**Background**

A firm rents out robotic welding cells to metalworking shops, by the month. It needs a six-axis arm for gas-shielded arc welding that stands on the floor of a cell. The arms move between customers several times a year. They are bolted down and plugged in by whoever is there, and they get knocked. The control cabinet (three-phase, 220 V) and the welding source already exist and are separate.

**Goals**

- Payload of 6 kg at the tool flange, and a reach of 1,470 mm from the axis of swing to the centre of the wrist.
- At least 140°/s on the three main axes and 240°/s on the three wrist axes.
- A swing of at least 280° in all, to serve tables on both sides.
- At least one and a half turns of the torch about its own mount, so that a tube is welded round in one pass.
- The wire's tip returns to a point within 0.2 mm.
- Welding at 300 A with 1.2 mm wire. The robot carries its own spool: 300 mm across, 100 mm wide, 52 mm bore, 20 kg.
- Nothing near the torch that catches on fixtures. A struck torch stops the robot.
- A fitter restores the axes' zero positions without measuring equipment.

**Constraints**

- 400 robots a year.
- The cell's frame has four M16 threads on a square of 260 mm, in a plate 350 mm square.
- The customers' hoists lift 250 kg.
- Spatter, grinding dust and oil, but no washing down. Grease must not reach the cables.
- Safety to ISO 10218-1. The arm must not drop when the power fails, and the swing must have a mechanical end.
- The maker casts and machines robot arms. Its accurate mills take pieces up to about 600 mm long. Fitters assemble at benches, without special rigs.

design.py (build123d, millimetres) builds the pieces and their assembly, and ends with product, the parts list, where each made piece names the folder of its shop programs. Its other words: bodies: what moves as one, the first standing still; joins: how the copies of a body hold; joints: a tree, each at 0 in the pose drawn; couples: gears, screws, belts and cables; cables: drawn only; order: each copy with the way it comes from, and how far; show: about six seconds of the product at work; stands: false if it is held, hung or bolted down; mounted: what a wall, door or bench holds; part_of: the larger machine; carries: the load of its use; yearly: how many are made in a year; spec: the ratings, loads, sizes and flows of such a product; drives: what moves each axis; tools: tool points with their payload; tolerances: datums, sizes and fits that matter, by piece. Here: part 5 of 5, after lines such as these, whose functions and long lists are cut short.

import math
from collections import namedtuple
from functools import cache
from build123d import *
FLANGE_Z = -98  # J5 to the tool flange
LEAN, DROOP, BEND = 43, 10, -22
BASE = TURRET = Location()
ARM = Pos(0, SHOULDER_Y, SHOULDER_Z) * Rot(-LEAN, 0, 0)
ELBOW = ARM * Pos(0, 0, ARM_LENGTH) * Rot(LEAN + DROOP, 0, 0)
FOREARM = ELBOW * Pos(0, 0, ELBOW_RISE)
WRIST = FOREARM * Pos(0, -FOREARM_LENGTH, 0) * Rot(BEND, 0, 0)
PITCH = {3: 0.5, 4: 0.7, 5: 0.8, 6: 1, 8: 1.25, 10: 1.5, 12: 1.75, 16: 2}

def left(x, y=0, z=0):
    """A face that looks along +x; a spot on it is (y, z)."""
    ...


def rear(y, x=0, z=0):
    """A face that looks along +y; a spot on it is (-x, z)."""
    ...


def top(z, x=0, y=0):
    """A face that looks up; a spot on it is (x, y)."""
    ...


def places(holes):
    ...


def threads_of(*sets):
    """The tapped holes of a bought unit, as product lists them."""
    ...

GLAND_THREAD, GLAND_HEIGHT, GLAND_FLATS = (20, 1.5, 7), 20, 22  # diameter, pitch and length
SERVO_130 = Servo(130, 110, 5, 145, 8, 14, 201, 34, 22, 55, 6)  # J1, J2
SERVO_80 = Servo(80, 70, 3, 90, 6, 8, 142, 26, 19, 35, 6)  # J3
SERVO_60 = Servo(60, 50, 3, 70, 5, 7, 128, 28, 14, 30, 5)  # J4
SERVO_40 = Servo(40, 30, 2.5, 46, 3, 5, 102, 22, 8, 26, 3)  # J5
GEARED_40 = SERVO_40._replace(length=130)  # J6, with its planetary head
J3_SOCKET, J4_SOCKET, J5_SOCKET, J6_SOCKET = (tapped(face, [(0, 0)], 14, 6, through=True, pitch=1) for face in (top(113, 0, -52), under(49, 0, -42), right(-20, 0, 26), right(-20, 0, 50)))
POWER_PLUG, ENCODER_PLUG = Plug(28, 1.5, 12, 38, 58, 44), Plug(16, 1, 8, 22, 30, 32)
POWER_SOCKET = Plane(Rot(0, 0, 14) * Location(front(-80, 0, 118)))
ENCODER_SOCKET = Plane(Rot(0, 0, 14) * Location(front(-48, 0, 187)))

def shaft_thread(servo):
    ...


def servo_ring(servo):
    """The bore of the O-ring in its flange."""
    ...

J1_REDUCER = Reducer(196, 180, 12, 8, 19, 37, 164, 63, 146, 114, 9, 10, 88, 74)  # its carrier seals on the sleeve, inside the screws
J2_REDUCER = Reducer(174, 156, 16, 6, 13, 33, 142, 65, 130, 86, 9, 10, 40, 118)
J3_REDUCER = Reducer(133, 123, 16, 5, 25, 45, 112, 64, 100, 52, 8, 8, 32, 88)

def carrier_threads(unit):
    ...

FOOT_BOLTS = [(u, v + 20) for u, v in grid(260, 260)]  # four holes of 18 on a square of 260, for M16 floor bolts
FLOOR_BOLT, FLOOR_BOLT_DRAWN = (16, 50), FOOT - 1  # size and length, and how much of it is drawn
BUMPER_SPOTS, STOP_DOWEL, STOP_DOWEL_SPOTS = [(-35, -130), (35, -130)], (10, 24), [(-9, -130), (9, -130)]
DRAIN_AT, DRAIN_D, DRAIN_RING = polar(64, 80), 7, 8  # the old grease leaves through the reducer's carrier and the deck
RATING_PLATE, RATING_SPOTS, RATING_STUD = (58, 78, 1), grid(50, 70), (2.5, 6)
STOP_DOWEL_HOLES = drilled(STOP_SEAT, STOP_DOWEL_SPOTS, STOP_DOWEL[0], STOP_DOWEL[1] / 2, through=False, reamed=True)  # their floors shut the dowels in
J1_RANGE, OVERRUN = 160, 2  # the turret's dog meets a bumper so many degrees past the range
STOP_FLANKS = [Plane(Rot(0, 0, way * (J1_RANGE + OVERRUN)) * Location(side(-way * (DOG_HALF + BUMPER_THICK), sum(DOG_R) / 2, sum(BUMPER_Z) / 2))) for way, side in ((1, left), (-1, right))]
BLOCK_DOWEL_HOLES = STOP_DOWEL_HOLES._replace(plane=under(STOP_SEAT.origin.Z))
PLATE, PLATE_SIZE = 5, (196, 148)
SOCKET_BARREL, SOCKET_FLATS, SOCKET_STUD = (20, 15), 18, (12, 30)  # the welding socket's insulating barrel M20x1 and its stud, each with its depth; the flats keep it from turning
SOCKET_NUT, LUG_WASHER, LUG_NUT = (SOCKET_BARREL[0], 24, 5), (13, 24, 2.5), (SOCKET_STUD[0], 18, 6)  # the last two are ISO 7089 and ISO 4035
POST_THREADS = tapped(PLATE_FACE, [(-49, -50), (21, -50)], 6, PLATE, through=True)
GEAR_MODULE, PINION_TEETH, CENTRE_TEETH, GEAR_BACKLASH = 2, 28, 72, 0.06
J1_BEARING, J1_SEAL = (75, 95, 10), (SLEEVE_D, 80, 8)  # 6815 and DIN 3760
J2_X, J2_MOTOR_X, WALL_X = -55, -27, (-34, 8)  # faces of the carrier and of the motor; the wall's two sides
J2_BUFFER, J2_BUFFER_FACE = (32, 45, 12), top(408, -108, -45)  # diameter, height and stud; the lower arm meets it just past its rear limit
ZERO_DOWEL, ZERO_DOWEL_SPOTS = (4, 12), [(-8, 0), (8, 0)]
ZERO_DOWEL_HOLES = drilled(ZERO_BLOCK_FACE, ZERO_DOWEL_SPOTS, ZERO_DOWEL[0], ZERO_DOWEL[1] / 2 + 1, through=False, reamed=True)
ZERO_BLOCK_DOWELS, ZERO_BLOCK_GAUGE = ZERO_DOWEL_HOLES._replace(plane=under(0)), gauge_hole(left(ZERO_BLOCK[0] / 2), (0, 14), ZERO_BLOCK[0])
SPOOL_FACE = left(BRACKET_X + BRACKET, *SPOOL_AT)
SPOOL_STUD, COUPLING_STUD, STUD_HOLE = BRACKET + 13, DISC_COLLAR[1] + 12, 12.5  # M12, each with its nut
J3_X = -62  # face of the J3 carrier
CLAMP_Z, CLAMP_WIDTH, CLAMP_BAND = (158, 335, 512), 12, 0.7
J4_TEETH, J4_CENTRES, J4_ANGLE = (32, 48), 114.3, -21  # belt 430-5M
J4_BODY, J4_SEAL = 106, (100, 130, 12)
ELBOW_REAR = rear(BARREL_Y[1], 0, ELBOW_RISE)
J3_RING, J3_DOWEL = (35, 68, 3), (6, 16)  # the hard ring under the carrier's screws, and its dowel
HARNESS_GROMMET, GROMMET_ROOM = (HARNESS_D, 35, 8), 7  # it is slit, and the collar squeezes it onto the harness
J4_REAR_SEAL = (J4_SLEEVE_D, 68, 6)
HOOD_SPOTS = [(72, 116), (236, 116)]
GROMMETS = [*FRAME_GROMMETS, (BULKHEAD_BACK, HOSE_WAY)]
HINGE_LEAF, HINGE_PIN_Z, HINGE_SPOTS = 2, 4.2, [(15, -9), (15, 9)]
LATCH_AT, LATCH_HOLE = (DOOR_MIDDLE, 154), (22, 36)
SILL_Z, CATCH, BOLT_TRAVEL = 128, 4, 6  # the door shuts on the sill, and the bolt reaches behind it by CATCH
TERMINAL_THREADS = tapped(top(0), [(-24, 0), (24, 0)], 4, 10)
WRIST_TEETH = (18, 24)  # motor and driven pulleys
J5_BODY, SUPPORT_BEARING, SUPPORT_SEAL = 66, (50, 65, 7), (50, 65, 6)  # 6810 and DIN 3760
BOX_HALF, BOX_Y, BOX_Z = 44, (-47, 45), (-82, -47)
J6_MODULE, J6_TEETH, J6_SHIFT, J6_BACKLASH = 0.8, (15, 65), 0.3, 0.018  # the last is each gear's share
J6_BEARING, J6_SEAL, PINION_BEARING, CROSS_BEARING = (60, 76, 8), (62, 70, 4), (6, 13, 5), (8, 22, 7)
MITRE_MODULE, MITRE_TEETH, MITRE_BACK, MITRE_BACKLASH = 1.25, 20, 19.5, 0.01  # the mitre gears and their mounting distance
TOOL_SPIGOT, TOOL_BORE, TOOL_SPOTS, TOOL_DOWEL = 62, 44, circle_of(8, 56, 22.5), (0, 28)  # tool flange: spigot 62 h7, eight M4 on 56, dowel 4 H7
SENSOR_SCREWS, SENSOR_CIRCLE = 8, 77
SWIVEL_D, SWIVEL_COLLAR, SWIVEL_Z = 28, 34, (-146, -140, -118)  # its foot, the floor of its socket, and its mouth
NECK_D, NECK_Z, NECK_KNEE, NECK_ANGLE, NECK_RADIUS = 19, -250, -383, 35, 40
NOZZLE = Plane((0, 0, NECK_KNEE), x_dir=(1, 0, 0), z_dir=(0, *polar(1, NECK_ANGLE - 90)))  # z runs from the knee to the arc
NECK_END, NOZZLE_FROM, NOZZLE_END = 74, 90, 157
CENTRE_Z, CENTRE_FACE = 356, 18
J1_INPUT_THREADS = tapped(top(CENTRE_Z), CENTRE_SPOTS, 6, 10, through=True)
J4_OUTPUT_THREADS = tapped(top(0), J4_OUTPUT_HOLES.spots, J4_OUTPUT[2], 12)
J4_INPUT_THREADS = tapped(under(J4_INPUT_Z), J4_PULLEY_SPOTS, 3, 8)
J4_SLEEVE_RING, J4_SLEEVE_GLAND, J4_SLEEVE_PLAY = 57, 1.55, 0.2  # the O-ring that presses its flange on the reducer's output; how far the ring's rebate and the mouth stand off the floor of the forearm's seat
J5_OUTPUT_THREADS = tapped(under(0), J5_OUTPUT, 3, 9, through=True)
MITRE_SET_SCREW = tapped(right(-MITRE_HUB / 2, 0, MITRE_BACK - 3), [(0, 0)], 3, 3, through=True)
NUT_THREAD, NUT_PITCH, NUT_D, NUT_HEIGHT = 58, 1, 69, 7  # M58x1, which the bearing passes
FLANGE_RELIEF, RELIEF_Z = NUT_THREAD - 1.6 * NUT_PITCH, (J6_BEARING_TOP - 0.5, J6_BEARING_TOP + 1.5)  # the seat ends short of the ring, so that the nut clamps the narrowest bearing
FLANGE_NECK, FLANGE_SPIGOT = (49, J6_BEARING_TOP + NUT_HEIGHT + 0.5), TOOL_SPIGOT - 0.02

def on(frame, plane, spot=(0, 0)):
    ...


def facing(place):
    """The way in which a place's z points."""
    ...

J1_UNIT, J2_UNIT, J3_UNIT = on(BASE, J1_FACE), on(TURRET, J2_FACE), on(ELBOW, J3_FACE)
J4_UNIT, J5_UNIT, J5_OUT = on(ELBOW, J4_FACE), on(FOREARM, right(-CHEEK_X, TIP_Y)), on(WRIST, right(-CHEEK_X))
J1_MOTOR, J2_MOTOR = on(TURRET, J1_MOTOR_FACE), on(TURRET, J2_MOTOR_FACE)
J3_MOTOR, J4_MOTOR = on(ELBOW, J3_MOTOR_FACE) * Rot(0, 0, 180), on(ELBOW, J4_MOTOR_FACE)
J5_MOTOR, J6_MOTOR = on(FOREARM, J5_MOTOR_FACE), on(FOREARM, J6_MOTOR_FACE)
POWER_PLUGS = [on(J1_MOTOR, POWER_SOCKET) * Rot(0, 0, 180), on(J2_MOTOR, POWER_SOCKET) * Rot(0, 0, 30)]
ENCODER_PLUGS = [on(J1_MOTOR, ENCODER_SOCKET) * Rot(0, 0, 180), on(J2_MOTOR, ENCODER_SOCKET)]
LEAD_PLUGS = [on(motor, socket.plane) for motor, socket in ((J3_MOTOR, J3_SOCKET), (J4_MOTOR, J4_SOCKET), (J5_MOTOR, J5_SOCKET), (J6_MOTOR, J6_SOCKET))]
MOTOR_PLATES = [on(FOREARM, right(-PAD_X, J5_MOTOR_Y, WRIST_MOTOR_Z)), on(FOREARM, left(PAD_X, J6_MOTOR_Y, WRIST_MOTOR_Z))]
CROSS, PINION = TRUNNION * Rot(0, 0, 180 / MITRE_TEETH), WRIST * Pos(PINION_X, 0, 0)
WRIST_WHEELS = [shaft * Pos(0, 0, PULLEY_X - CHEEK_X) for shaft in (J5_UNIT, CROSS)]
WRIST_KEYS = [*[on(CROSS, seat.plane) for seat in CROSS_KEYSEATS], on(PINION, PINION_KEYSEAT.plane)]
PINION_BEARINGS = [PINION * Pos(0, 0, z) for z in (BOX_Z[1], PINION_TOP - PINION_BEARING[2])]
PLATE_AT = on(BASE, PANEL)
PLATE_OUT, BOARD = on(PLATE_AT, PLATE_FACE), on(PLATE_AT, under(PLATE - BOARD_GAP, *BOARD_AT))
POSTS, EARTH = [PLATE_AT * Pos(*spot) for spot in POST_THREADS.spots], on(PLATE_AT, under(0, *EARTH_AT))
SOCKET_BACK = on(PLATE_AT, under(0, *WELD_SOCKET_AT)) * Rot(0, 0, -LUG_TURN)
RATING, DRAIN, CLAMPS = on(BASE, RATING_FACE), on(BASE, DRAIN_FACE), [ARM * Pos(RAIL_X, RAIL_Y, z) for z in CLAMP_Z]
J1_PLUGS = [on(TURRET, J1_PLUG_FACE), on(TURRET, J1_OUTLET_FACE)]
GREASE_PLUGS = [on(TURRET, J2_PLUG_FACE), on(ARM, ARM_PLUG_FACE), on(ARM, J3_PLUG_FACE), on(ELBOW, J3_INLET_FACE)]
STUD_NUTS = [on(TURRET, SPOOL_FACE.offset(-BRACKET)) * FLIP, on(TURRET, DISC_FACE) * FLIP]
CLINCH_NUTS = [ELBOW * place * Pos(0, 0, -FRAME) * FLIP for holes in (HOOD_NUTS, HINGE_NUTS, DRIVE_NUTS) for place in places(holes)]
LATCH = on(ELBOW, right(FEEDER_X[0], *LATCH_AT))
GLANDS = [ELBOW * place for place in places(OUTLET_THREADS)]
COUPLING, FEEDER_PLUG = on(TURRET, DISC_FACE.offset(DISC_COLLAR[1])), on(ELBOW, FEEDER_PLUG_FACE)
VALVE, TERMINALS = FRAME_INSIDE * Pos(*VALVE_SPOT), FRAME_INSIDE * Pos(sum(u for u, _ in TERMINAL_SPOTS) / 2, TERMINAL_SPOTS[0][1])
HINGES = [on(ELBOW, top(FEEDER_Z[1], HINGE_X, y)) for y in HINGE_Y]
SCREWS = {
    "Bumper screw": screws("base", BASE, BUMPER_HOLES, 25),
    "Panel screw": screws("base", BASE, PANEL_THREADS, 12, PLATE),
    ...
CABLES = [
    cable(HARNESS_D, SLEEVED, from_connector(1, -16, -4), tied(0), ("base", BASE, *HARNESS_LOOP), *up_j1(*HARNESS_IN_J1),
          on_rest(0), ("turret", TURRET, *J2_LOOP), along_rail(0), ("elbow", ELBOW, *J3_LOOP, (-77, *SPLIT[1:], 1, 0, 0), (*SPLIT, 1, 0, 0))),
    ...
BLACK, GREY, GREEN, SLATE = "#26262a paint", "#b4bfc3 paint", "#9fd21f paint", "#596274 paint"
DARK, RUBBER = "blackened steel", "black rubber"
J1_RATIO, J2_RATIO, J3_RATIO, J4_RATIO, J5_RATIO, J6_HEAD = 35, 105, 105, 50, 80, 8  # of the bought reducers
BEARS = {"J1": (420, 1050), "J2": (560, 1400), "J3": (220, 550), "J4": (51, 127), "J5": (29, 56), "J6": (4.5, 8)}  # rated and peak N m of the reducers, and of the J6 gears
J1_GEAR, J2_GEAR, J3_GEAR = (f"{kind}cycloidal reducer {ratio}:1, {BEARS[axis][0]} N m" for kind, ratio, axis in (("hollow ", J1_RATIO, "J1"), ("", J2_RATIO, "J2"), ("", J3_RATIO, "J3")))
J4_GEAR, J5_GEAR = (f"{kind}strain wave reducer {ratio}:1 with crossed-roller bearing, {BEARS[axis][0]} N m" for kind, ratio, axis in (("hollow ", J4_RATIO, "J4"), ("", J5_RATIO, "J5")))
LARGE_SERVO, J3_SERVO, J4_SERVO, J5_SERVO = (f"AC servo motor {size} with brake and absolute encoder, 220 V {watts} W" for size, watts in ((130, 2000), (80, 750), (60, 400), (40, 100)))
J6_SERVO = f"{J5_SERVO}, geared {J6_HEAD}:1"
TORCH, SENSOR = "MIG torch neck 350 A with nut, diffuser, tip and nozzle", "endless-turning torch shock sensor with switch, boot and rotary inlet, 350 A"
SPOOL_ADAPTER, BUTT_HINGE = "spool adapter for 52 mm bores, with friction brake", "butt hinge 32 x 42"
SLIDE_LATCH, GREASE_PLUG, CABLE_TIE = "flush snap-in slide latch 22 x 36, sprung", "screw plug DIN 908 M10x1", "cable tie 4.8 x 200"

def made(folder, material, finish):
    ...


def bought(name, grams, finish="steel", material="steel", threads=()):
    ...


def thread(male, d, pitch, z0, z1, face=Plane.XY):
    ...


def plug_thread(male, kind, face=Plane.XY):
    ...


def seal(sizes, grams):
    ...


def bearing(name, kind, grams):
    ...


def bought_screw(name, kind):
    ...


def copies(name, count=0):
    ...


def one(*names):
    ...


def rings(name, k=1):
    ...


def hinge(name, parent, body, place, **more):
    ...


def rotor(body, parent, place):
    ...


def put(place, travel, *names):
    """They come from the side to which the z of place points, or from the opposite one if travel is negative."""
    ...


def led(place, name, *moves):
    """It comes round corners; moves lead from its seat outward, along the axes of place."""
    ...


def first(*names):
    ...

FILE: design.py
def wound(*names):
    """O-rings are stretched into their grooves, and belts are laid round their pulleys before the motor is drawn back"""
    return {"put": one(*names), "in_place": "wound"}


def tie_on(*names):
    return {"put": one(*names), "in_place": "tied"}


def screw_in(name, travel=0):
    return put(SCREWS[name].places[0], travel or SCREWS[name].length + 5, *copies(name))


def group(name, *steps):
    return {"group": name, "steps": list(steps)}


def drive(joint, motor, moving, torque, ratio, efficiency, speed, **more):
    """torque is the motor's rating. The controller allows two and a half times that at the peak, and never more than the gearing bears."""
    rated, peak = (round(min(share * torque * ratio * efficiency, limit), 1) for share, limit in zip((1, 2.5), BEARS[joint]))
    return {"joint": joint, "by": one(motor, moving), "rated": rated, "peak": peak, "speed": speed, "brake": True, **more}


PIECES = {
    "Pedestal": made("pedestal", "cast iron", BLACK),
    "Rating plate": made("rating_plate", "aluminium 5052-H32", "aluminium"),
    "Stop block": made("stop_block", "steel C45", DARK),
    "J1 bumper": made("j1_bumper", "rubber NBR", RUBBER),
    "Connector plate": made("connector_plate", "mild steel S235", BLACK),
    "Battery board": made("battery_board", "FR4", "green plastic"),
    "J1 sleeve": made("j1_sleeve", "steel C45", DARK),
    "Centre gear": made("centre_gear", "alloy steel 42CrMo4", "steel"),
    "J1 pinion": made("j1_pinion", "alloy steel 42CrMo4", "steel"),
    "Turret": made("turret", "ductile iron", BLACK),
    "Zero block": made("zero_block", "mild steel S235", DARK),
    "Zero pointer": made("zero_pointer", "steel DC01", "zinc steel"),
    "Cable guide": made("cable_guide", "PA6", "black plastic"),
    "Harness rest": made("harness_rest", "steel DC01", BLACK),
    "Spool bracket": made("spool_bracket", "structural steel S355", BLACK),
    "Conduit disc": made("conduit_disc", "acetal (POM)", "black plastic"),
    "Lower arm": made("lower_arm", "ductile iron", GREY),
    "Cable rail": made("cable_rail", "steel DC01", BLACK),
    "Cable saddle": made("cable_saddle", "rubber NBR", RUBBER),
    "Elbow housing": made("elbow_housing", "aluminium A356", GREY),
    "Pressure ring": made("pressure_ring", "wear steel 450 HB", "steel"),
    "J4 motor pulley": made("j4_motor_pulley", "aluminium 6061-T6", "aluminium"),
    "Pulley washer": made("pulley_washer", "steel DC01", "zinc steel"),
    "J4 pulley": made("j4_pulley", "aluminium 6061-T6", "aluminium"),
    "Belt cover": made("belt_cover", "aluminium 6061-T6", GREY),
    "Lead guard": made("lead_guard", "steel DC01", BLACK),
    "Hatch lid": made("hatch_lid", "steel DC01", BLACK),
    "Side lid": made("side_lid", "steel DC01", BLACK),
    "Harness collar": made("harness_collar", "acetal (POM)", "black plastic"),
    "Feeder shelf": made("feeder_shelf", "structural steel S355", BLACK),
    "Feeder frame": made("feeder_frame", "steel DC01", BLACK),
    "Feeder bulkhead": made("feeder_bulkhead", "steel DC01", BLACK),
    "Feeder hood": made("feeder_hood", "steel DC01", SLATE),
    "Feeder door": made("feeder_door", "steel DC01", GREY),
    "Door pane": made("door_pane", "PC", "clear"),
    "Forearm": made("forearm", "aluminium A356", GREY),
    "J4 sleeve": made("j4_sleeve", "aluminium 6061-T6", "aluminium"),
    "Motor plate": made("motor_plate", "mild steel S235", "zinc steel"),
    "Motor gasket": made("motor_gasket", "foam", RUBBER),
    "Motor pulley": made("motor_pulley", "aluminium 6061-T6", "aluminium"),
    "Pulley flange": made("pulley_flange", "steel DC01", "zinc steel"),
    "Wrist pulley": made("wrist_pulley", "aluminium 6061-T6", "aluminium"),
    "Left cover": made("left_cover", "aluminium A356", GREEN),
    "Right cover": made("right_cover", "aluminium A356", GREEN),
    "Wrist housing": made("wrist_housing", "aluminium A356", GREY),
    "Trunnion": made("trunnion", "steel C45", "steel"),
    "Cross shaft": made("cross_shaft", "steel C45", "steel"),
    "J6 pinion": made("j6_pinion", "alloy steel 42CrMo4", "steel"),
    "Bearing spacer": made("bearing_spacer", "steel C45", "steel"),
    "Tool flange": {**made("tool_flange", "alloy steel 42CrMo4", "steel"), "threads": thread(True, NUT_THREAD, NUT_PITCH, FLANGE_NECK[1], RELIEF_Z[1])},
    "Eccentric ring": made("eccentric_ring", "steel C45", "steel"),
    "Bearing nut": {**made("bearing_nut", "steel C45", "steel"), "threads": thread(False, NUT_THREAD, NUT_PITCH, 0, NUT_HEIGHT)},
    "Bearing shim": made("bearing_shim", "stainless spring steel 301", "stainless steel"),
    "End plate": made("end_plate", "aluminium 6061-T6", BLACK),
    "Cable bush": made("cable_bush", "acetal (POM)", "black plastic"),
    "Torch adapter": made("torch_adapter", "phenolic laminate", "black plastic"),

    "J1 reducer carrier": bought(J1_GEAR, 5950, DARK, threads=threads_of(carrier_threads(J1_REDUCER))),
    "J1 reducer case": bought(J1_GEAR, 3600, DARK),
    "J1 reducer input": bought(J1_GEAR, 1250, threads=threads_of(J1_INPUT_THREADS)),
    "J2 reducer carrier": bought(J2_GEAR, 5700, DARK, threads=threads_of(carrier_threads(J2_REDUCER))),
    "J2 reducer case": bought(J2_GEAR, 2200, DARK),
    "J2 reducer input": bought(J2_GEAR, 480),
    "J3 reducer carrier": bought(J3_GEAR, 3200, DARK, threads=threads_of(carrier_threads(J3_REDUCER))),
    "J3 reducer case": bought(J3_GEAR, 1300, DARK),
    "J3 reducer input": bought(J3_GEAR, 270),
    "J4 reducer case": bought(J4_GEAR, 1700, DARK),
    "J4 reducer output": bought(J4_GEAR, 720, threads=threads_of(J4_OUTPUT_THREADS)),
    "J4 reducer input": bought(J4_GEAR, 1000, threads=threads_of(J4_INPUT_THREADS)),
    "J5 reducer case": bought(J5_GEAR, 260, DARK),
    "J5 reducer output": bought(J5_GEAR, 390, DARK, threads=threads_of(J5_OUTPUT_THREADS)),
    "J5 reducer input": bought(J5_GEAR, 85),
    "Large servo": bought(LARGE_SERVO, 7400, SLATE, "aluminium", plug_thread(True, POWER_PLUG, POWER_SOCKET) + plug_thread(True, ENCODER_PLUG, ENCODER_SOCKET)),
    "Large servo rotor": bought(LARGE_SERVO, 2500, threads=threads_of(shaft_thread(SERVO_130))),
    "J3 servo": bought(J3_SERVO, 2400, BLACK, "aluminium", threads_of(J3_SOCKET)),
    "J3 encoder": bought(J3_SERVO, 180, SLATE, "aluminium"),
    "J3 servo rotor": bought(J3_SERVO, 800, threads=threads_of(shaft_thread(SERVO_80))),
    "J4 servo": bought(J4_SERVO, 1250, BLACK, "aluminium", threads_of(J4_SOCKET)),
    "J4 encoder": bought(J4_SERVO, 120, SLATE, "aluminium"),
    "J4 servo rotor": bought(J4_SERVO, 400, threads=threads_of(shaft_thread(SERVO_60))),
    "J5 servo": bought(J5_SERVO, 500, BLACK, "aluminium", threads_of(J5_SOCKET)),
    "J5 encoder": bought(J5_SERVO, 50, BLACK, "aluminium"),
    "J5 servo rotor": bought(J5_SERVO, 140, threads=threads_of(shaft_thread(SERVO_40))),
    "J6 servo": bought(J6_SERVO, 720, BLACK, "aluminium", threads_of(J6_SOCKET)),
    "J6 encoder": bought(J6_SERVO, 50, BLACK, "aluminium"),
    "J6 servo rotor": bought(J6_SERVO, 180, threads=threads_of(shaft_thread(GEARED_40))),
    "J4 belt": bought("toothed belt HTD 430-5M-9", 16, RUBBER, "rubber"),
    "J5 belt": bought("toothed belt HTD 775-5M-9", 29, RUBBER, "rubber"),
    "J6 belt": bought("toothed belt HTD 870-5M-9", 32, RUBBER, "rubber"),
    "Mitre gear": bought(f"case-hardened mitre gear, lapped in pairs, module {MITRE_MODULE}, {MITRE_TEETH} teeth, with keyway", 15, threads=threads_of(MITRE_SET_SCREW)),
    "Mitre shim": bought("precision shim ring 6 x 8 x 0.5", 0.1),
    "Wrist key": bought("parallel key DIN 6885 A 2 x 2 x 8", 0.25),
    "Wear sleeve": bought("shaft wear sleeve 100 x 16", 12, "stainless steel", "stainless steel 304"),
    **bearing("Centre bearing", "ball bearing 6815, 75 x 95 x 10", 150),
    **bearing("Support bearing", "ball bearing 6810-2RS, 50 x 65 x 7", 52),
    **bearing("J6 bearing", "crossed-roller bearing 60 x 76 x 8", 90),
    **bearing("Cross bearing", "ball bearing 608-2RS, 8 x 22 x 7", 12),  # their seals keep the mitres' grease from the J6 belt
    **bearing("Pinion bearing", "BEARING 686", 0),
    "J1 oil seal": seal(J1_SEAL, 26),
    "J4 oil seal": seal(J4_SEAL, 95),
    "Sleeve seal": seal(J4_REAR_SEAL, 14),
    "J5 oil seal": seal(SUPPORT_SEAL, 10),
    "J6 oil seal": seal(J6_SEAL, 7),
    "J6 X-ring": bought("rotary X-ring seal 44.17 x 1.78", 0.7, RUBBER, "rubber FKM"),
    **{f"J{k + 1} carrier O-ring": {"bought": f"ORING {unit.seal}x2"} for k, unit in enumerate((J1_REDUCER, J2_REDUCER, J3_REDUCER))},
    **{f"J{k + 1} case O-ring": {"bought": f"ORING {unit.pilot - 3.5}x2"} for k, unit in enumerate((J1_REDUCER, J2_REDUCER, J3_REDUCER))},
    "Large servo O-ring": {"bought": f"ORING {servo_ring(SERVO_130)}x2"},
    "J3 servo O-ring": {"bought": f"ORING {servo_ring(SERVO_80)}x2"},
    "J4 servo O-ring": {"bought": f"ORING {servo_ring(SERVO_60)}x2"},
    "J4 sleeve O-ring": {"bought": f"ORING {J4_SLEEVE_RING}x2"},
    "Drain O-ring": {"bought": f"ORING {DRAIN_RING}x2"},
    **{name: bought(GREASE_PLUG, 7, finish, threads=thread(True, 10, 1, 0, -8)) for name, finish in (("J1 grease plug", DARK), ("Drain plug", DARK), ("Grease plug", "zinc steel"))},
    **{name: bought(CABLE_TIE, 1, "black plastic", "PA6") for name in ("Harness tie", "Weld cable tie", "Rest tie")},
    "Tie post": bought("cable tie post M6, 10 x 87", 53, "zinc steel", threads=thread(True, POST_THREADS.thread, POST_THREADS.pitch, 0, PLATE)),

    "Earth lug": bought("ring cable lug M5", 0.5, "copper", "copper"),
    "J4 motor washer": bought("washer ISO 7092 M4", 0.2, "zinc steel"),
    "Stud nut": {"bought": "ISO4032 M12"},
    "Clinch nut": {"bought": "CLINCH M4"},
    "End washer": bought("shaft end washer 6.6 x 30 x 3", 16),
    "Pulley spacer": bought("spacer ring 8 x 12 x 1", 0.5),
    "Cross spacer": bought("spacer ring 8 x 12 x 3", 1.5),
    "Stop bush": bought("spacer bush 6.6 x 20 x 12", 26, "zinc steel"),
    "Tool dowel": {"bought": "ISO2338 4x12"},
    "Zero dowel": {"bought": "ISO2338 {}x{}".format(*ZERO_DOWEL)},
    "J3 dowel": bought("hardened diamond locating pin {} m6 x {}".format(*J3_DOWEL), 3),
    "Stop dowel": bought("hardened dowel pin ISO 8734 {} m6 x {}".format(*STOP_DOWEL), 14),
    "Rating stud": bought("grooved pin with round head ISO 8746 {} x {}".format(*RATING_STUD), 0.4, "zinc steel"),
    "Adapter washer": {"bought": "ISO7089 M4"},
    "Sensor nut": {"bought": "ISO4032 M4"},
    "Standoff": {"bought": "STANDOFF M3x10"},
    "Cable gland": bought("split cable gland M20x1.5, for leads of 6 to 10", 14, "black plastic", "PA6", thread(True, *GLAND_THREAD[:2], 0, -GLAND_THREAD[2])),
    "Door nut": {"bought": "ISO4032 M4"},
    "Floor bolt": {"bought": "socket head cap screw M{}x{} 8.8, drawn as far as the floor".format(*FLOOR_BOLT), "finish": DARK, "material": "steel", "hosted": True,
                   "threads": thread(True, FLOOR_BOLT[0], PITCH[FLOOR_BOLT[0]], 0, -FLOOR_BOLT_DRAWN)},
    "J2 buffer": bought("polyurethane stop buffer {} x {} with a stud M8".format(*J2_BUFFER), 60, RUBBER, "TPU", thread(True, 8, PITCH[8], 0, -J2_BUFFER[2])),
    "Base connector": bought("heavy-duty connector 10 B, 42 pins, coded, 250 V 10 A", 190, "grey paint", "aluminium"),
    "Signal connector": bought("heavy-duty connector 10 B, 42 sockets, coded, 250 V 10 A", 200, "grey paint", "aluminium"),
    "Battery box": bought("panel battery holder, two of size AA, 3.6 V", 60, "black plastic", "ABS"),
    "Weld socket": bought("insulated welding panel socket 35-50 with flats, 400 A", 110, "black plastic", "brass",
                          thread(True, SOCKET_BARREL[0], 1, -PLATE, -SOCKET_BARREL[1]) + thread(True, SOCKET_STUD[0], PITCH[SOCKET_STUD[0]], -SOCKET_BARREL[1], -SOCKET_STUD[1])),
    "Weld socket nut": bought("insulating lock nut M20x1", 1.3, "black plastic", "PA6-GF30", thread(False, SOCKET_NUT[0], 1, 0, SOCKET_NUT[2])),
    "Weld lug": bought("tubular cable lug 50 mm2, M12, angled 90 degrees", 32, "copper", "copper"),
    "Lug washer": {"bought": "ISO7089 M12"},
    "Lug nut": {"bought": "ISO4035 M12"},
    "Lug boot": bought("insulating terminal boot for an angled lug M12", 10, RUBBER, "rubber EPDM"),
    "Gas inlet": bought("bulkhead gas coupling M10x1", 25, "brass", "brass", thread(True, 10, 1, 0, -8)),
    "Power plug": bought("angled servo power plug, 6 poles, 250 V 25 A", 150, BLACK, "aluminium", plug_thread(False, POWER_PLUG)),
    "Encoder plug": bought("angled encoder plug, 7 poles", 45, "chrome", "zinc", plug_thread(False, ENCODER_PLUG)),
    "Lead plug": bought("keyed hybrid servo plug, 12 poles, 250 V 10 A", 25, "black plastic", "zinc", thread(True, J3_SOCKET.thread, J3_SOCKET.pitch, 0, -5)),
    "Spool spindle": bought(SPOOL_ADAPTER, 340, DARK, threads=thread(True, 12, 1.75, 0, -SPOOL_STUD)),
    "Spool hub": bought(SPOOL_ADAPTER, 300, "black plastic", "PA6"),
    "Conduit coupling": bought("quick coupling for wire conduit, M12", 120, DARK, threads=thread(True, 12, 1.75, 0, -COUPLING_STUD)),
    "Band clamp": bought("worm-drive hose clamp 40-60", 24, "stainless steel", "stainless steel 304"),
    "Feeder socket": bought("round connector M24, 10 poles, 60 V 7 A", 95, "chrome", "zinc", thread(True, 24, 1, 0, -9)),
    "Socket nut": bought("lock nut M24x1", 6, "chrome", "brass", thread(False, 24, 1, 0, 4)),
    "Feed drive": bought("insulated four-roll wire drive with gearmotor, 24 V 80 W", 3000, "aluminium", "aluminium"),
    "Gas valve": bought("solenoid gas valve 24 V 5 W", 120, "brass", "brass", thread(True, 10, 1, 0, 12)),
    "Grommet": bought("grommet for a hole of 20", 2, RUBBER, "rubber"),
    "Harness grommet": bought("slit sealing grommet {} x {} x {}".format(*HARNESS_GROMMET), 4, RUBBER, "rubber"),
    "Valve nut": bought("lock nut M10x1", 3, "brass", "brass", thread(False, 10, 1, 0, 4)),
    "Terminal block": bought("terminal block, 8 poles, 60 V 10 A", 30, "black plastic", "PA6", threads_of(TERMINAL_THREADS)),
    "Door latch": bought(SLIDE_LATCH, 7, "black plastic", "PA6"),
    "Latch bolt": bought(SLIDE_LATCH, 3, "black plastic", "PA6"),
    "Hinge fixed leaf": bought(BUTT_HINGE, 16, DARK),
    "Hinge moving leaf": bought(BUTT_HINGE, 12, DARK),
    "Torch swivel": bought(SENSOR, 85, "brass", "brass"),
    "Shock sensor": bought(SENSOR, 1300, BLACK, "aluminium", thread(True, 36, 1.5, -226, NECK_Z + 4)),
    "Torch boot": bought(SENSOR, 130, RUBBER, "rubber"),
    "Neck nut": bought(TORCH, 40, "black plastic", "PA6-GF30", thread(False, 36, 1.5, -231, NECK_Z - 2)),
    "Torch neck": bought(TORCH, 420, RUBBER, "copper", thread(True, 12, 1, NECK_END, NECK_END + 12, NOZZLE)),
    "Gas diffuser": bought(TORCH, 60, "brass", "brass", thread(False, 12, 1, NECK_END, NECK_END + 12) + thread(False, 6, 1, 128, 119) + thread(True, 16, 1, NOZZLE_FROM, 104)),
    "Contact tip": bought(TORCH, 11, "copper", "copper", thread(True, 6, 1, 128, 120)),
    "Gas nozzle": bought(TORCH, 65, "#d8c9a0 metal", "copper", thread(False, 16, 1, NOZZLE_FROM, 104)),
    **{name: bought_screw(name, kind) for name, kind in SCREWS.items()},
}

BODIES = {
    "base": one("Pedestal"),
    "turret": one("Turret", "J1 reducer case", "J1 case O-ring", "Centre bearing outer", "J1 oil seal", "J2 reducer carrier", "J2 carrier O-ring", "J2 buffer", "Zero block", "Zero pointer", *copies("Zero dowel", 2), "Spool bracket", "Spool spindle", "Conduit disc", "Conduit coupling",
                  *copies("Large servo", 2), *copies("Large servo O-ring", 2), *copies("Power plug", 2), *copies("Encoder plug", 2), *copies("J1 grease plug", 2), *copies("Stud nut", 2), "Grease plug-1", "Cable guide", "Harness rest", "Rest tie"),
    "centre gear": one("Centre gear", "J1 reducer input", "Centre bearing inner"),
    "J1 rotor": one("Large servo rotor-1", "J1 pinion", "End washer"),
    "J2 rotor": one("Large servo rotor-2", "J2 reducer input"),
    "spool": one("Spool hub"),
    "arm": one("Lower arm", "J2 reducer case", "J2 case O-ring", "J3 reducer case", "J3 case O-ring", "Cable rail", "Grease plug-2", "Grease plug-3", *copies("Band clamp", len(CLAMP_Z)), *copies("Cable saddle", len(CLAMP_Z))),
    "elbow": one("Elbow housing", "J3 reducer carrier", "J3 carrier O-ring", "J3 servo", "J3 encoder", "J3 servo O-ring", "J4 servo", "J4 encoder", "J4 servo O-ring", "J4 reducer case", "J4 belt", "J4 oil seal", "Belt cover", "Sleeve seal",
                 "Lead guard", "Feeder socket", "Socket nut", "Hatch lid", "Side lid", "Harness collar", "Harness grommet", "Feeder shelf", "Feeder frame", "Feeder bulkhead", "Feed drive", "Gas valve", "Valve nut", "Terminal block", "Feeder hood",
                 *copies("Cable gland", len(GLANDS)), *copies("Grommet", len(GROMMETS)), *copies("Hinge fixed leaf", 2), *copies("Clinch nut", len(CLINCH_NUTS)), *copies("J4 motor washer", 4), "Grease plug-4",
                 "Pressure ring", "Stop bush", "J3 dowel", "Lead plug-1", "Lead plug-2"),
    "J3 rotor": one("J3 servo rotor", "J3 reducer input"),
    "J4 rotor": one("J4 servo rotor", "J4 motor pulley", "Pulley washer"),
    "J4 input": one("J4 reducer input", "J4 pulley"),
    "feeder door": one("Feeder door", "Door latch", *copies("Door pane", 2), *copies("Hinge moving leaf", 2), *copies("Door nut", 4)),
    "latch bolt": one("Latch bolt"),
    "forearm": one("Forearm", "J4 reducer output", "J4 sleeve", "J4 sleeve O-ring", "Wear sleeve", "J5 servo", "J5 encoder", "J6 servo", "J6 encoder", "J5 belt", "J6 belt", "J5 reducer case", "Support bearing outer", "J5 oil seal", "Left cover", "Right cover", *copies("Motor plate", 2),
                   *copies("Motor gasket", 2), "Lead plug-3", "Lead plug-4"),
    "J5 rotor": one("J5 servo rotor", "Motor pulley-1", "Pulley flange-1"),
    "J6 rotor": one("J6 servo rotor", "Motor pulley-2", "Pulley flange-2"),
    "J5 input": one("J5 reducer input", "Wrist pulley-1"),
    "wrist": one("Wrist housing", "J5 reducer output", "Trunnion", "Support bearing inner", "Bearing spacer", "J6 bearing outer", "Eccentric ring", "Bearing shim", "End plate", "J6 oil seal", "J6 X-ring",
                 *copies("Cross bearing outer", 2), *copies("Pinion bearing outer", 2)),
    "cross shaft": one("Cross shaft", "Mitre gear-1", "Mitre shim-1", "Wrist key-1", "Wrist pulley-2", "Wrist key-2", "Cross spacer", "Pulley spacer", *copies("Cross bearing inner", 2)),
    "J6 pinion": one("J6 pinion", "Mitre gear-2", "Mitre shim-2", "Wrist key-3", *copies("Pinion bearing inner", 2)),
    "flange": one("Tool flange", "J6 bearing inner", "Bearing nut", "Tool dowel", "Cable bush", "Torch adapter", "Shock sensor", "Torch boot", "Neck nut", "Torch neck", "Gas diffuser", "Contact tip", "Gas nozzle",
                  *copies("Adapter washer", len(TOOL_SPOTS)), *copies("Sensor nut", SENSOR_SCREWS)),
    "torch swivel": one("Torch swivel"),
}

JOINS = [
    *[(standoff, "Connector plate", "press") for standoff in copies("Standoff", 4)],
    *[(pin, "Pedestal", "press") for pin in copies("Rating stud", len(RATING_SPOTS)) + copies("Stop dowel", 2)],
    *[(bumper, "Stop block", "glue") for bumper in copies("J1 bumper", 2)], *[(gasket, "Forearm", "glue") for gasket in copies("Motor gasket", 2)],
    ("Centre bearing inner", "Centre gear", "press"), ("Centre bearing outer", "Turret", "glue"), ("J1 oil seal", "Turret", "press"),
    *[(copy, "Cable rail", how) for name, how in (("Band clamp", "clamp"), ("Cable saddle", "glue")) for copy in copies(name, len(CLAMP_Z))],
    ("J3 dowel", "J3 reducer carrier", "press"), ("J4 oil seal", "Elbow housing", "press"), ("Sleeve seal", "Belt cover", "press"),
    *[(pane, "Feeder door", "glue") for pane in copies("Door pane", 2)], ("Door latch", "Feeder door", "snap"),
    *[(nut, "Feeder frame" if k < len(HOOD_SPOTS) else "Feeder bulkhead", "press") for k, nut in enumerate(copies("Clinch nut", len(CLINCH_NUTS)))],
    ("Harness tie", "Tie post-1", "tie"), ("Weld cable tie", "Tie post-2", "tie"), ("Rest tie", "Harness rest", "tie"), ("Lug boot", "Weld lug", "press"), ("Wear sleeve", "Forearm", "press"),
    ("J5 oil seal", "Forearm", "press"), ("Support bearing inner", "Trunnion", "press"), ("Support bearing outer", "Forearm", "glue"),
    *[(rings(name, k)[0], shaft, "press") for k in (1, 2) for name, shaft in (("Cross bearing", "Cross shaft"), ("Pinion bearing", "J6 pinion"))],
    ("J6 bearing inner", "Tool flange", "press"), ("J6 oil seal", "End plate", "press"),
]

# Ranges from upright arm, level forearm and square torch: J2 80 back to 145 forward, J3 75 folded to 145 opened, J5 50 back to 210 forward.
FOLD = LEAN + DROOP
JOINTS = [
    hinge("J1", "base", "turret", BASE, range=[-J1_RANGE, J1_RANGE]),
    hinge("J2", "turret", "arm", on(ARM, left(J2_X)), range=[LEAN - 80, LEAN + 145]),
    hinge("J3", "arm", "elbow", on(ELBOW, left(J3_X)), range=[-145 - FOLD, 75 - FOLD]),
    hinge("J4", "elbow", "forearm", J4_UNIT, range=[-190, 190]),
    hinge("J5", "forearm", "wrist", on(WRIST, left(0)), range=[-210 - BEND, 50 - BEND]),
    hinge("J6", "wrist", "flange", on(WRIST, top(BOX_Z[0])), range=[-360, 360]),
    rotor("centre gear", "turret", Pos(0, 0, CENTRE_Z)), rotor("J1 rotor", "turret", J1_MOTOR), rotor("J2 rotor", "turret", J2_MOTOR),
    rotor("J3 rotor", "elbow", J3_MOTOR), rotor("J4 input", "elbow", J4_UNIT), rotor("J4 rotor", "elbow", J4_MOTOR),
    rotor("J5 input", "forearm", J5_UNIT), rotor("J5 rotor", "forearm", J5_MOTOR),
    rotor("J6 pinion", "wrist", PINION_BEARINGS[0]), rotor("cross shaft", "wrist", CROSS), rotor("J6 rotor", "forearm", J6_MOTOR),
    rotor("torch swivel", "flange", on(WRIST, top(SWIVEL_Z[1]))),
    hinge("spool", "turret", "spool", on(TURRET, SPOOL_FACE), holds_by=one("Spool spindle", "Spool hub")),
    hinge("feeder door", "elbow", "feeder door", on(HINGES[0], rear(0, 0, HINGE_PIN_Z)), range=[0, 150], holds_by=one("Latch bolt", "Feeder frame"), after={"door latch": BOLT_TRAVEL}),
    {"name": "door latch", "type": "slide", "on": "feeder door", "moves": "latch bolt", "at": list(LATCH.position), "axis": facing(ELBOW), "range": [0, BOLT_TRAVEL]},  # the latch's own spring shuts it
]

COUPLES = [
    {"follows": "centre gear", "drive": "J1", "ratio": J1_RATIO, "between": one("J1 reducer input", "J1 reducer carrier"), "unit": True},
    {"follows": "J1 rotor", "drive": "centre gear", "ratio": -CENTRE_TEETH / PINION_TEETH, "between": one("J1 pinion", "Centre gear")},
    {"follows": "J2 rotor", "drive": "J2", "ratio": -J2_RATIO, "between": one("J2 reducer input", "J2 reducer case"), "unit": True},
    {"follows": "J3 rotor", "drive": "J3", "ratio": J3_RATIO, "between": one("J3 reducer input", "J3 reducer carrier"), "unit": True},
    {"follows": "J4 input", "drive": "J4", "ratio": -J4_RATIO, "between": one("J4 reducer input", "J4 reducer output"), "unit": True},
    {"follows": "J4 rotor", "drive": "J4 input", "between": one("J4 motor pulley", "J4 pulley"), "belt": "J4 belt-1"},
    {"follows": "J5 input", "drive": "J5", "ratio": J5_RATIO, "between": one("J5 reducer input", "J5 reducer output"), "unit": True},
    {"follows": "J5 rotor", "drive": "J5 input", "between": one("Motor pulley-1", "Wrist pulley-1"), "belt": "J5 belt-1"},
    {"follows": "J6 pinion", "drive": "J6", "ratio": -J6_TEETH[1] / J6_TEETH[0], "between": one("J6 pinion", "Tool flange")},
    {"follows": "cross shaft", "drive": "J6 pinion", "ratio": 1, "between": one("Mitre gear-1", "Mitre gear-2")},
    {"follows": "J6 rotor", "drive": "cross shaft", "between": one("Motor pulley-2", "Wrist pulley-2"), "belt": "J6 belt-1"},
]

WRIST_STAGE = WRIST_TEETH[1] / WRIST_TEETH[0]
DRIVES = [
    drive("J1", "Large servo-1", "Large servo rotor-1", 6.4, J1_RATIO * CENTRE_TEETH / PINION_TEETH, 0.73, 199.5),
    drive("J2", "Large servo-2", "Large servo rotor-2", 6.4, J2_RATIO, 0.8, 159.3),
    drive("J3", "J3 servo", "J3 servo rotor", 2.4, J3_RATIO, 0.8, 199.5),
    drive("J4", "J4 servo", "J4 servo rotor", 1.27, J4_RATIO * J4_TEETH[1] / J4_TEETH[0], 0.68, 392),
    drive("J5", "J5 servo", "J5 servo rotor", 0.32, J5_RATIO * WRIST_STAGE, 0.66, 272),
    drive("J6", "J6 servo", "J6 servo rotor", 0.32, J6_HEAD * WRIST_STAGE * J6_TEETH[1] / J6_TEETH[0], 0.7, 374, **{"with": "J5"}),
]

DOWEL_POSITION = 0.01  # the zone that each hole of a pair of round dowels lies in; both are reamed in one clamping, and gauged


def dowelled(holes):
    """The face between a pair of dowel holes is datum A, and the first hole B."""
    mouths, axes = ([(place * Pos(0, 0, -depth)).position for place in places(holes)] for depth in (0, holes.depth / 2))
    return {"datums": [list((mouths[0] + mouths[1]) / 2), list(axes[0])], "features": [{"at": list(at), "d": holes.d, "size": "H7", "position": DOWEL_POSITION} for at in axes]}


TOLERANCES = {"Pedestal": dowelled(STOP_DOWEL_HOLES), "Stop block": dowelled(BLOCK_DOWEL_HOLES), "Turret": dowelled(ZERO_DOWEL_HOLES), "Zero block": dowelled(ZERO_BLOCK_DOWELS)}

SIDEWAYS, ELBOW_BACK, NOSE = Location(left(0)), on(ELBOW, ELBOW_REAR), on(WRIST, NOZZLE)
ORDER = [
    first("Pedestal"),
    put(RATING, 10, "Rating plate"), put(RATING, 10, *copies("Rating stud", len(RATING_SPOTS))), put(BASE, 10, "Drain O-ring"), put(DRAIN, 20, "Drain plug"),
    put(BASE, 20, *copies("Stop dowel", 2)), put(BASE, 20, "Stop block"), screw_in("Bumper screw"), *[put(Location(face), 10, f"J1 bumper-{k + 1}") for k, face in enumerate(STOP_FLANKS)],
    put(BASE, 20, "J1 sleeve"),
    group("J1 drive", first("J1 reducer case", "J1 reducer carrier", "J1 reducer input"), put(BASE, -10, "J1 carrier O-ring"), wound("J1 case O-ring"),
          put(BASE, 10, "Centre gear"), screw_in("Centre gear screw"), put(BASE, 15, *rings("Centre bearing"))),
    group("turret", first("Turret"), put(BASE, -140, "J1 oil seal"), put(BASE, -130, "@J1 drive"), screw_in("J1 case screw")),
    put(BASE, 160, "@turret"), screw_in("J1 carrier screw", 290), put(BASE, 190, "Cable guide"), screw_in("Guide screw"),
    group("J1 motor", first("Large servo-1", "Large servo rotor-1"), put(J1_MOTOR, -15, "Large servo O-ring-1"), put(J1_MOTOR, -60, "J1 pinion"), put(J1_MOTOR, -10, "End washer"), screw_in("J1 pinion screw")),
    put(J1_MOTOR, 80, "@J1 motor"), screw_in("J1 motor screw", 200),
    group("J2 drive", first("J2 reducer case", "J2 reducer carrier"), put(J2_UNIT, -10, "J2 carrier O-ring"), wound("J2 case O-ring")),
    group("J3 drive", first("J3 reducer case", "J3 reducer carrier"), put(J3_UNIT, -20, "J3 dowel"), put(J3_UNIT, -10, "J3 carrier O-ring"), wound("J3 case O-ring")),
    group("rail", first("Cable rail"), put(SIDEWAYS, -30, *copies("Cable saddle", len(CLAMP_Z))), put(ARM, -200, "Band clamp-2"), put(ARM, -30, "Band clamp-1"), put(ARM, 30, "Band clamp-3")),
    group("arm", first("Lower arm"), put(SIDEWAYS, 50, "@J2 drive"), screw_in("J2 case screw"), put(SIDEWAYS, 50, "@J3 drive"), screw_in("J3 case screw"),
          put(SIDEWAYS, -30, "Grease plug-2", "Grease plug-3"), put(SIDEWAYS, -30, "@rail"), screw_in("Rail screw", 30)),
    put(BASE, 20, "J2 buffer"), screw_in("Skirt screw"), put(SIDEWAYS, -40, "@arm"), screw_in("J2 carrier screw", 80),
    group("J2 motor", first("Large servo-2", "Large servo rotor-2"), put(J2_MOTOR, -15, "Large servo O-ring-2"), put(J2_MOTOR, -60, "J2 reducer input"), screw_in("J2 input screw", 50)),
    put(J2_MOTOR, 170, "@J2 motor"), screw_in("J2 motor screw", 200),
    put(J1_PLUGS[0], 20, "J1 grease plug-1"), put(J1_PLUGS[1], 20, "J1 grease plug-2"), put(GREASE_PLUGS[0], 20, "Grease plug-1"),
    put(BASE, 10, "Harness rest"), screw_in("Rest screw"), tie_on("Rest tie"),
    *[put(place, 15, f"{name}-{k + 1}") for name, plugs in (("Power plug", POWER_PLUGS), ("Encoder plug", ENCODER_PLUGS)) for k, place in enumerate(plugs)],
    put(BASE, 20, *copies("Zero dowel", 2)), put(BASE, 20, "Zero block"), screw_in("Zero block screw"), put(BASE, 10, "Zero pointer"), screw_in("Pointer screw"),
    group("elbow", first("Elbow housing"), put(SIDEWAYS, -10, "Stop bush"), screw_in("Stop bush screw")),
    put(SIDEWAYS, 20, "@elbow"), put(SIDEWAYS, 110, "Pressure ring"), screw_in("J3 carrier screw", 110),
    group("J3 motor", first("J3 servo", "J3 encoder", "J3 servo rotor"), put(J3_MOTOR, -15, "J3 servo O-ring"), put(J3_MOTOR, -40, "J3 reducer input"), screw_in("J3 input screw", 60)),
    put(J3_MOTOR, 180, "@J3 motor"), screw_in("J3 motor screw", 150), put(LEAD_PLUGS[0], 10, "Lead plug-1"), put(GREASE_PLUGS[3], 20, "Grease plug-4"), put(SIDEWAYS, 130, *copies("Cable gland", len(GLANDS))),
    put(J4_UNIT, 130, "J4 reducer case", "J4 reducer output", "J4 reducer input"), screw_in("J4 case screw", 80), put(J4_UNIT, 20, "J4 oil seal"),
    put(ELBOW_BACK, 40, "J4 pulley"), screw_in("J4 pulley screw", 40),
    group("J4 motor", first("J4 servo", "J4 encoder", "J4 servo rotor"), put(J4_MOTOR, -15, "J4 servo O-ring")),
    put(J4_MOTOR, 150, "@J4 motor"), put(J4_MOTOR, 140, *copies("J4 motor washer", 4)), screw_in("J4 motor screw", 140), put(LEAD_PLUGS[1], 10, "Lead plug-2"),
    put(ELBOW_BACK, 45, "J4 motor pulley"), wound("J4 belt"), put(ELBOW_BACK, 20, "Pulley washer"), screw_in("J4 washer screw", 30),
    put(J4_UNIT, 175, "J4 sleeve"), put(J4_UNIT, 45, "J4 sleeve O-ring"),
    put(ELBOW_BACK, 20, "Belt cover"), screw_in("Belt cover screw"), put(ELBOW_BACK, 15, "Sleeve seal"),
    put(SIDEWAYS, -20, "Harness grommet"), put(SIDEWAYS, -25, "Harness collar", "Side lid"), screw_in("Collar screw"), screw_in("Side lid screw"),
    put(SCREWS["Hatch screw"].places[0], 90, "Hatch lid"), screw_in("Hatch screw"),
    group("guard", first("Lead guard"), put(FEEDER_PLUG, 15, "Feeder socket"), put(FEEDER_PLUG, -15, "Socket nut")),
    put(J4_UNIT, 100, "@guard"), screw_in("Guard screw"),
    group("forearm", first("Forearm"), put(J4_UNIT, -45, "Wear sleeve"), *[screw_in(f"{side} blanking screw") for side in ("Left", "Right", "Tip")],
          *[put(place, 15, f"Motor gasket-{k + 1}") for k, place in enumerate(MOTOR_PLATES)]),
    put(J4_UNIT, 50, "@forearm"), screw_in("J4 output screw", 600),
    group("J6 pinion", first("J6 pinion"), put(WRIST, 45, *rings("Pinion bearing", 1)), put(WRIST, 40, "Bearing spacer"), put(WRIST, 20, *rings("Pinion bearing", 2)), put(WRIST, 15, "Mitre shim-2"), put(WRIST_KEYS[2], 10, "Wrist key-3")),
    group("tool flange", first("Tool flange"), put(WRIST, 45, *rings("J6 bearing")), put(WRIST, 40, "Bearing nut"), put(WRIST, 45, "Eccentric ring"), put(WRIST, -15, "Tool dowel")),
    group("wrist housing", first("Wrist housing"), put(WRIST, -45, "J6 X-ring"), screw_in("Wrist grease screw"), screw_in("Mitre grease screw", 30)),
    put(J4_UNIT, 110, "@wrist housing"),
    put(J5_UNIT, 40, "J5 reducer case", "J5 reducer output", "J5 reducer input"), screw_in("J5 case screw"), {"put": copies("J5 output screw"), "path": [[30, 0, 0], [90 * v for v in facing(WRIST)]]},
    put(SIDEWAYS, 30, "J5 oil seal"), led(WRIST, "Mitre gear-2", (0, 0, 4), (60, 0, 0)), put(WRIST, -80, "@J6 pinion"), screw_in("Spacer set screw", 30), screw_in("Pinion set screw", 40),
    put(WRIST, -20, "Bearing shim"), put(WRIST, -45, "@tool flange"), screw_in("Eccentric set screw"), put(WRIST, -25, "End plate"), screw_in("End plate screw"), screw_in("Corner screw"), put(WRIST, -20, "J6 oil seal"),
    group("cross shaft", first("Cross shaft"), put(CROSS, -15, "Mitre shim-1"), put(WRIST_KEYS[0], 5, "Wrist key-1"), put(CROSS, -15, "Mitre gear-1"), screw_in("Cross shaft set screw"), put(CROSS, 40, *rings("Cross bearing", 1)), put(CROSS, 30, "Cross spacer")),
    group("trunnion", first("Trunnion"), put(CROSS, -50, "@cross shaft"), put(CROSS, 30, *rings("Cross bearing", 2)), put(CROSS, -25, *rings("Support bearing"))),
    put(CROSS, 40, "@trunnion"), screw_in("Trunnion screw"), put(CROSS, 25, "Pulley spacer"), put(WRIST_KEYS[1], 5, "Wrist key-2"),
    *[step for k, axis in enumerate(("J5", "J6")) for step in (
        put(WRIST_WHEELS[k], 25, f"Wrist pulley-{k + 1}"), screw_in(f"{axis} pulley set screw"),
        group(f"{axis} motor", first(f"{axis} servo", f"{axis} encoder", f"{axis} servo rotor"), put(MOTOR_PLATES[k], 35, f"Motor plate-{k + 1}"), screw_in(f"{axis} motor screw", 130),
              put(MOTOR_PLATES[k], 25, f"Motor pulley-{k + 1}"), put(MOTOR_PLATES[k], 10, f"Pulley flange-{k + 1}"), screw_in(f"{axis} flange screw")),
        put(MOTOR_PLATES[k], 150, f"@{axis} motor"), wound(f"{axis} belt"), screw_in(f"{axis} plate screw"))],
    led(FOREARM, "Lead plug-3", (0, -8, 0), (0, 0, -110)), led(FOREARM, "Lead plug-4", (0, 7, 0), (0, 0, -40), (0, -90, 0), (0, 0, -70)),
    put(SIDEWAYS, 30, "Left cover"), screw_in("Left cover screw", 35), put(SIDEWAYS, -30, "Right cover"), screw_in("Right cover screw", 35),
    group("adapter", first("Torch adapter"), put(WRIST, 15, *copies("Sensor nut", SENSOR_SCREWS))),
    put(WRIST, -70, "Cable bush"), put(WRIST, -20, "@adapter"), put(WRIST, -10, *copies("Adapter washer", len(TOOL_SPOTS))), screw_in("Adapter screw"),
    put(WRIST, -20, "Shock sensor", "Torch swivel"), screw_in("Sensor screw", 90), put(WRIST, -110, "Torch boot"),
    put(WRIST, -40, "Torch neck", "Neck nut", "Gas diffuser", "Contact tip", "Gas nozzle"),
    led(ELBOW, "Feeder shelf", (0, 5, 0), (150, 0, 0)), screw_in("Shelf screw"),
    group("feeder frame", first("Feeder frame"), {"put": copies("Clinch nut", 2), "path": [[-5, 0, 0], [170 * v for v in facing(ELBOW)]]}, put(VALVE, -30, "Gas valve", "Terminal block"), put(VALVE, 30, "Valve nut"), screw_in("Terminal screw"),
          put(VALVE, 10, "Grommet-1", "Grommet-2"), put(VALVE, -10, "Grommet-3")),
    group("bulkhead", first("Feeder bulkhead"), put(CLINCH_NUTS[2], 5, *copies("Clinch nut", 6)[2:]), put(CLINCH_NUTS[6], 5, *copies("Clinch nut", 10)[6:]), put(SIDEWAYS, 10, "Grommet-4")),
    put(ELBOW, 20, "@feeder frame"), {"put": ["@bulkhead"], "path": [[30 * v for v in facing(ELBOW)], [-130, 0, 0]]}, screw_in("Frame screw", 180), screw_in("Bulkhead screw", 180),
    put(SIDEWAYS, -170, "Feed drive"), screw_in("Feed drive screw", 70),
    put(SIDEWAYS, 110, "Feeder hood"), screw_in("Hood screw"),
    group("door", first("Feeder door"), put(SIDEWAYS, 10, *copies("Door pane", 2)), {"put": one("Door latch", "Latch bolt"), "turn": {"at": list((LATCH * Pos(0, -LATCH_HOLE[1] / 2)).position), "axis": list(Plane(LATCH).x_dir), "angle": 50}, "from": facing(LATCH * Rot(-40, 0, 0)), "travel": 30},
          *[put(ELBOW, 10, f"Hinge fixed leaf-{k}", f"Hinge moving leaf-{k}") for k in (1, 2)], screw_in("Door screw"), put(ELBOW, -10, *copies("Door nut", 4))),
    put(ELBOW, 170, "@door"), screw_in("Hinge screw"),
    put(SIDEWAYS, 20, "Spool bracket"), screw_in("Bracket screw"), put(SIDEWAYS, 25, "Spool spindle", "Spool hub"), put(STUD_NUTS[0], 20, "Stud nut-1"),
    put(BASE, 10, "Conduit disc"), screw_in("Disc screw"), put(BASE, 35, "Conduit coupling"), put(STUD_NUTS[1], 30, "Stud nut-2"),
    group("panel", first("Connector plate"), put(PLATE_AT, 12, *copies("Standoff", 4)), put(BOARD, 10, "Battery board"), screw_in("Board screw"), put(EARTH, 5, "Earth lug"), screw_in("Earth screw"),
          put(PLATE_AT, 70, "Base connector", "Signal connector", "Battery box", "Weld socket", "Gas inlet"), screw_in("Connector screw"), screw_in("Battery box screw"),
          put(SOCKET_BACK, 30, "Weld socket nut"), put(SOCKET_BACK, 20, "Weld lug"), put(SOCKET_BACK, 25, "Lug washer"), put(SOCKET_BACK, 25, "Lug nut"), put(SOCKET_BACK, 60, "Lug boot"),
          put(PLATE_AT, -70, *copies("Tie post", 2)), tie_on("Harness tie"), tie_on("Weld cable tie")),
    put(PLATE_AT, 95, "@panel"), screw_in("Panel screw"),
    *[{"put": [bolt], "path": [[0, 0, 70], [math.copysign(300, x), 0, 0]]} for bolt, (x, _) in zip(copies("Floor bolt", 4), FOOT_BOLTS)],
]

product = {
    "name": "Six-axis arc welding robot",
    "yearly": 400,
    "pieces": PIECES,
    "bodies": {body: names + [copy for name, kind in SCREWS.items() if kind.body == body for copy in copies(name)] for body, names in BODIES.items()},
    "joins": [[*one(a, b), how] for a, b, how in JOINS],
    "joints": JOINTS,
    "couples": COUPLES,
    "drives": DRIVES,
    "tools": [{"on": "Tool flange-1", "at": list((WRIST * Pos(0, 0, FLANGE_Z)).position), "payload_kg": 6}],
    "carries": [{"on": ["Spool hub-1"], "newtons": 200}],  # a full spool
    "cables": CABLES,
    "order": ORDER,
    "tolerances": TOLERANCES,
    "show": [
        {"move": {"J1": 25, "J2": 45, "J3": -25, "J5": 0, "J6": 40}, "seconds": 1.3},
        {"move": {"J1": -25, "J4": 15, "J6": -40}, "seconds": 2, "steady": True},
        {"move": {"J1": -40, "J2": 20, "J3": -20, "J4": -80, "J5": -70, "J6": 200}, "seconds": 1.4},
        {"move": {"J1": 0, "J2": 0, "J3": 0, "J4": 0, "J5": 0, "J6": -180}, "seconds": 1.3},
    ],
    "stands": False,
    "mounted": ["Pedestal-1"],
    "part_of": "welding cell",  # whose base frame takes the floor bolts
    "spec": {"grams": 200000, "flows": [{"of": "argon", "bar": 0.5, "in": list((WRIST * Pos(0, 0, SWIVEL_Z[0] - 4)).position), "out": list((NOSE * Pos(6, 0, 146)).position), "bore": 2}]},
}
